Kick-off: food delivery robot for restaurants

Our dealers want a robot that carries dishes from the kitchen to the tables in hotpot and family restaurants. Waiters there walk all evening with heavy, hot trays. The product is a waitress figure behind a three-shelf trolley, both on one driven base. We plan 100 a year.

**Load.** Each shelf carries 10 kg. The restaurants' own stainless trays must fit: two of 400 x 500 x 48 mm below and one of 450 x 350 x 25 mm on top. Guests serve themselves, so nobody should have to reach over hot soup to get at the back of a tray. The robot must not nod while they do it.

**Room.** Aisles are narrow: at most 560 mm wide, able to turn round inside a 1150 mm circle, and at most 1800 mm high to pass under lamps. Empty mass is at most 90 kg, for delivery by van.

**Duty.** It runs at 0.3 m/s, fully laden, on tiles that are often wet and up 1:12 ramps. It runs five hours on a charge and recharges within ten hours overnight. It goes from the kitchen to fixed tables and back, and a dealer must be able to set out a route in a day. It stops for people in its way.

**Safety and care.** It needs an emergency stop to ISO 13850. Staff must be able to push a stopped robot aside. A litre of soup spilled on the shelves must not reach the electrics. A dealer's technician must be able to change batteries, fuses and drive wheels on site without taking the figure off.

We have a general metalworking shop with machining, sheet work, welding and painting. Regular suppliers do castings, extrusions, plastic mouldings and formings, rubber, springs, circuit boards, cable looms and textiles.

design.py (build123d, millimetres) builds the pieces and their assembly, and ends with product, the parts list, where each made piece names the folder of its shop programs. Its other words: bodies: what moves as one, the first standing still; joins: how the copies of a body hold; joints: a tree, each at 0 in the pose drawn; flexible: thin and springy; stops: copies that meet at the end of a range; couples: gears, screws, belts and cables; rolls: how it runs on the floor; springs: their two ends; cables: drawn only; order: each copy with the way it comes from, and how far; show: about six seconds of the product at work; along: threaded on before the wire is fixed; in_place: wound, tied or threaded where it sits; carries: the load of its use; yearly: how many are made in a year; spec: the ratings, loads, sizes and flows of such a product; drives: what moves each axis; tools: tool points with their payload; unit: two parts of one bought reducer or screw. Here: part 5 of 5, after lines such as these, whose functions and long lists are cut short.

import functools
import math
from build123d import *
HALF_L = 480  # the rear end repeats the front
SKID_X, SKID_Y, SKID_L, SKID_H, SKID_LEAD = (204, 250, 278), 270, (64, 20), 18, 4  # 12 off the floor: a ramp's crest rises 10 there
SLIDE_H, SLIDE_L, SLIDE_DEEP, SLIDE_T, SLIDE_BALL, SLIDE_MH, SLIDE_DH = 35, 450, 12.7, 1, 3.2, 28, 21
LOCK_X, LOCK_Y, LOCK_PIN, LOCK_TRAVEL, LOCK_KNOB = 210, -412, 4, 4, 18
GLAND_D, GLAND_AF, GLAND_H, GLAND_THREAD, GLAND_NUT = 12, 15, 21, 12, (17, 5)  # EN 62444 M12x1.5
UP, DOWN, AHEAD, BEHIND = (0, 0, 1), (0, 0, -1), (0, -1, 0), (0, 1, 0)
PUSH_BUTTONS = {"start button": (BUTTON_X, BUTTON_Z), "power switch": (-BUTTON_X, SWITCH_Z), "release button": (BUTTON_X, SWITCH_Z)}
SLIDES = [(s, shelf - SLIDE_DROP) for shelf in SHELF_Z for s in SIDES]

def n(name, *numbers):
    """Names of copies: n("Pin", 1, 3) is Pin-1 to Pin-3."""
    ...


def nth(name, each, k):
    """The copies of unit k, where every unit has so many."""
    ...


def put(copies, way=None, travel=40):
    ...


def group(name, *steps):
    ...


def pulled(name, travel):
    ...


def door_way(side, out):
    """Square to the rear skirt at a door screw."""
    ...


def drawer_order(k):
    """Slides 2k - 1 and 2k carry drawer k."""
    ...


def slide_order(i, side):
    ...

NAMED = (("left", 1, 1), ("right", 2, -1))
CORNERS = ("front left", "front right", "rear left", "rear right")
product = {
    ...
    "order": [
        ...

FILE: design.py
        group("front skirt", put("Slot wall-1"), put("Slot floor-1", DOWN), put("Slot roof-1", UP), put("Lower front skirt-1", AHEAD, 500), put("Upper front skirt-1", UP)),
        group("scanner", put("Scanner bracket-1"), put(n("Bracket nut", 1, 2), BEHIND), put(["Scanner-1", "Scanner window-1", "Scanner mirror-1"], AHEAD, 80), put(n("Scanner screw", 1, 2), DOWN)),
        group("nose", put("@front skirt"), put("@scanner", DOWN, 190), put(n("Bracket screw", 1, 2), AHEAD, 70)), put("@nose", AHEAD, 490),
        put(n("Skirt screw", 1, 4), (1, 0, 0)), put(n("Skirt screw", 5, 8), (-1, 0, 0)),
        {"put": ["Scanner plug-1"], "path": [[0, 30, 0], [0, 120, 110], [0, 60, 0], [0, 0, 100]]}, put("Lid gasket-1", UP), put("Battery lid-1", UP), put(n("Lid screw", 1, 8), UP),
        group("lower frame", put("Floor frame-1"), put(["Left rail-1", "Right rail-1"], UP), put(["Strike cap-1", "Rail cap-1"], AHEAD),
              put(n("Lower front post", 1, 2) + n("Lower rear post", 1, 2), UP), put("Floor frame-2", UP)),
        group("upper frame", put("Top shelf-1"), put(n("Hood cleat", 1, 2), UP), put(n("Hood nut", 1, 2), (-1, 0, 0)), put(n("Hood nut", 3, 4), (1, 0, 0)),
              put(n("Upper front post", 1, 2) + n("Upper rear post", 1, 2), DOWN), put("Top band-1", UP),
              put(["Left rail-2", "Right rail-2"], DOWN), put(["Strike cap-2", "Rail cap-2"], AHEAD)),
        put("@lower frame", UP), put(n("Lower rail bolt", 1, 6), UP, 70), put("Deck rim-1", UP),
        put("@upper frame", UP), put(n("Upper rail bolt", 1, 6), UP, 70), put(n("Rail nut", 1, 6), DOWN),
        put(n("Hole plug", 1, 12), UP), put(n("Panel nut", 1, 8), BEHIND), put(n("Catch nut", 1, 4), AHEAD), put(n("Lock catch", 1, 2), AHEAD), put(n("Catch screw", 1, 4), AHEAD, 60),
        *[step for i, (s, _) in enumerate(SLIDES, 1) for step in slide_order(i, s)],
        group("back", put("Back panel-1"), put(n("Bay panel", 1, 2) + n("Drawer sensor", 1, 2), AHEAD), put(n("Drawer sensor nut", 1, 2), BEHIND)),
        {"put": ["@back"], "path": [[0, 6, 0], [0, 0, GLAND_H], [0, 60, 0]]}, put(n("Panel screw", 1, 8), BEHIND),
        *[step for k in (1, 2) for step in (drawer_order(k), put(f"@drawer {k}", AHEAD, 620), put([f"Drawer lock-{k}", f"Drawer lock pin-{k}"], UP, 60))],
        group("spine", put("Spine tube-1"), put("Spine foot-1", DOWN), put("Neck plate-1", UP), put("Shoulder plate-1", BEHIND), put("Neck grommet-1", UP),
              put(n("Socket nut", 1, 2), (1, 0, 0))),
        put("@spine", UP), put(n("Spine screw", 1, 4), UP), put("Control socket-1", (1, 0, 0)), put(n("Socket screw", 1, 2), (1, 0, 0)),
        group("dress", put("Hem flange-1"), put("Hem ring-1", UP), put("Dress back-1", BEHIND, 160), put("Waist plate-1", AHEAD, 90), put(n("Seam rib", 1, 2), AHEAD, 190),
              put("Dress front-1", AHEAD, 190), put("Waist spigot-1", UP)),
        put("@dress", UP, 1080), put(n("Hem screw", 1, 4), UP),
        group("rear skirt", put("Rear skirt-1"), *(put(f"Door nut-{k}", door_way(s, -1)) for _, k, s in NAMED)), put("@rear skirt", BEHIND, 490),
        put("Service door-1", BEHIND), *(put(f"Door screw-{k}", door_way(s, 1)) for _, k, s in NAMED),
        put(n("Skirt screw", 9, 12), (1, 0, 0)), put(n("Skirt screw", 13, 16), (-1, 0, 0)),
        group("torso", put("Torso-1"), put(n("Cover nut", 1, 4), BEHIND)), put("@torso", UP, 460),
        *[step for name, k, s in NAMED for step in (
            group(f"{name} arm", put(f"{name.title()} arm-1"), put(nth("Shoulder nut", 2, k), (-s, 0, 0)), put(f"Shoulder bracket-{k}", (-s, 0, 0)), put(nth("Shoulder bolt", 2, k), (-s, 0, 0))),
            {"put": [f"@{name} arm"], "path": [[0, 0, 2], [s * 160, 0, 0]]}, put(nth("Shoulder screw", 2, k), BEHIND, 80))],
        put("Hood-1", UP, 110), put(n("Hood screw", 1, 2), (1, 0, 0)), put(n("Hood screw", 3, 4), (-1, 0, 0)),
        group("cover", put("Back cover-1"), put(["Touch screen-1", "Screen glass-1"], BEHIND), put(n("Screen screw", 1, 4), AHEAD),
              put(["Stop button-1", "Stop button head-1"], BEHIND, 60), *(put([f"{name.capitalize()}-1", f"{name.capitalize()} face-1"], BEHIND, 60) for name in PUSH_BUTTONS),
              put("Return sensor-1", BEHIND, 60), put([f"{name.capitalize()} nut-1" for name in ("stop button", "return sensor", *PUSH_BUTTONS)], AHEAD, 50),
              put("Stop contacts-1", AHEAD), put("Speaker-1", AHEAD), put(n("Speaker screw", 1, 4), BEHIND), put(n("Speaker nut", 1, 4), AHEAD)),
        {"put": ["Control plug-1"], "path": [[12, 0, 0], [0, 45, 0], [-50, 0, 0], [0, 80, 0]]}, put("@cover", BEHIND, 60), put(n("Cover screw", 1, 4), BEHIND),
        group("head", put("Head-1"), put(n("Eye nut", 1, 3), AHEAD, 90), put("Light shield-1", AHEAD, 90), put(n("Magnet", 1, 2), AHEAD, 90)),
        put("@head", UP), put(n("Neck screw", 1, 4), UP, 250),
        group("eyes", put("Eye board-1"), put(["Eye matrix-1", "Eye dots-1"], AHEAD), put(["Eye matrix-2", "Eye dots-2"], AHEAD)),
        put(n("Eye spacer", 1, 3), AHEAD, 90), put("@eyes", AHEAD, 90), put(n("Eye screw", 1, 3), AHEAD, 90),
        group("visor", put("Visor-1"), put(n("Visor lug", 1, 2), BEHIND), put(n("Magnet", 3, 4), BEHIND)), put("@visor", AHEAD, 90),
        {"put": ["Apron-1", "Apron strings-1"], "in_place": "tied"}, {"put": ["Scarf-1"], "in_place": "tied"}, put("Wig-1", UP, 270),
        {"put": n("Deep tray", 1, 2), "path": [[0, 0, 70], [0, -600, 0]]}, put("Top tray-1", UP),
    ],
    "show": [
        {"move": {"roll": 500, "scan": 720}, "seconds": 2, "steady": True},
        {"move": {"upper lock": LOCK_TRAVEL, "lower lock": LOCK_TRAVEL}, "seconds": 0.3},
        {"move": pulled("upper", SLIDE_L / 2) | pulled("lower", SLIDE_L), "seconds": 1.2},
        {"move": pulled("upper", 0) | pulled("lower", 0), "seconds": 1.2},
        {"move": {"upper lock": 0, "lower lock": 0}, "seconds": 0.3},
        {"move": {"left suspension": 4, "right suspension": 4, **{f"{name} swivel": 180 for name in CORNERS}}, "seconds": 0.6},
        {"move": {"left suspension": 0, "right suspension": 0, "roll": 0, "scan": 1440}, "seconds": 1.6},
    ],
    "spec": {"size": [2 * HALF_L + 5, 2 * SKID_X[-1], 1613], "grams": 87000, "volts": 24, "watts": 70, "run_hours": 5},
}
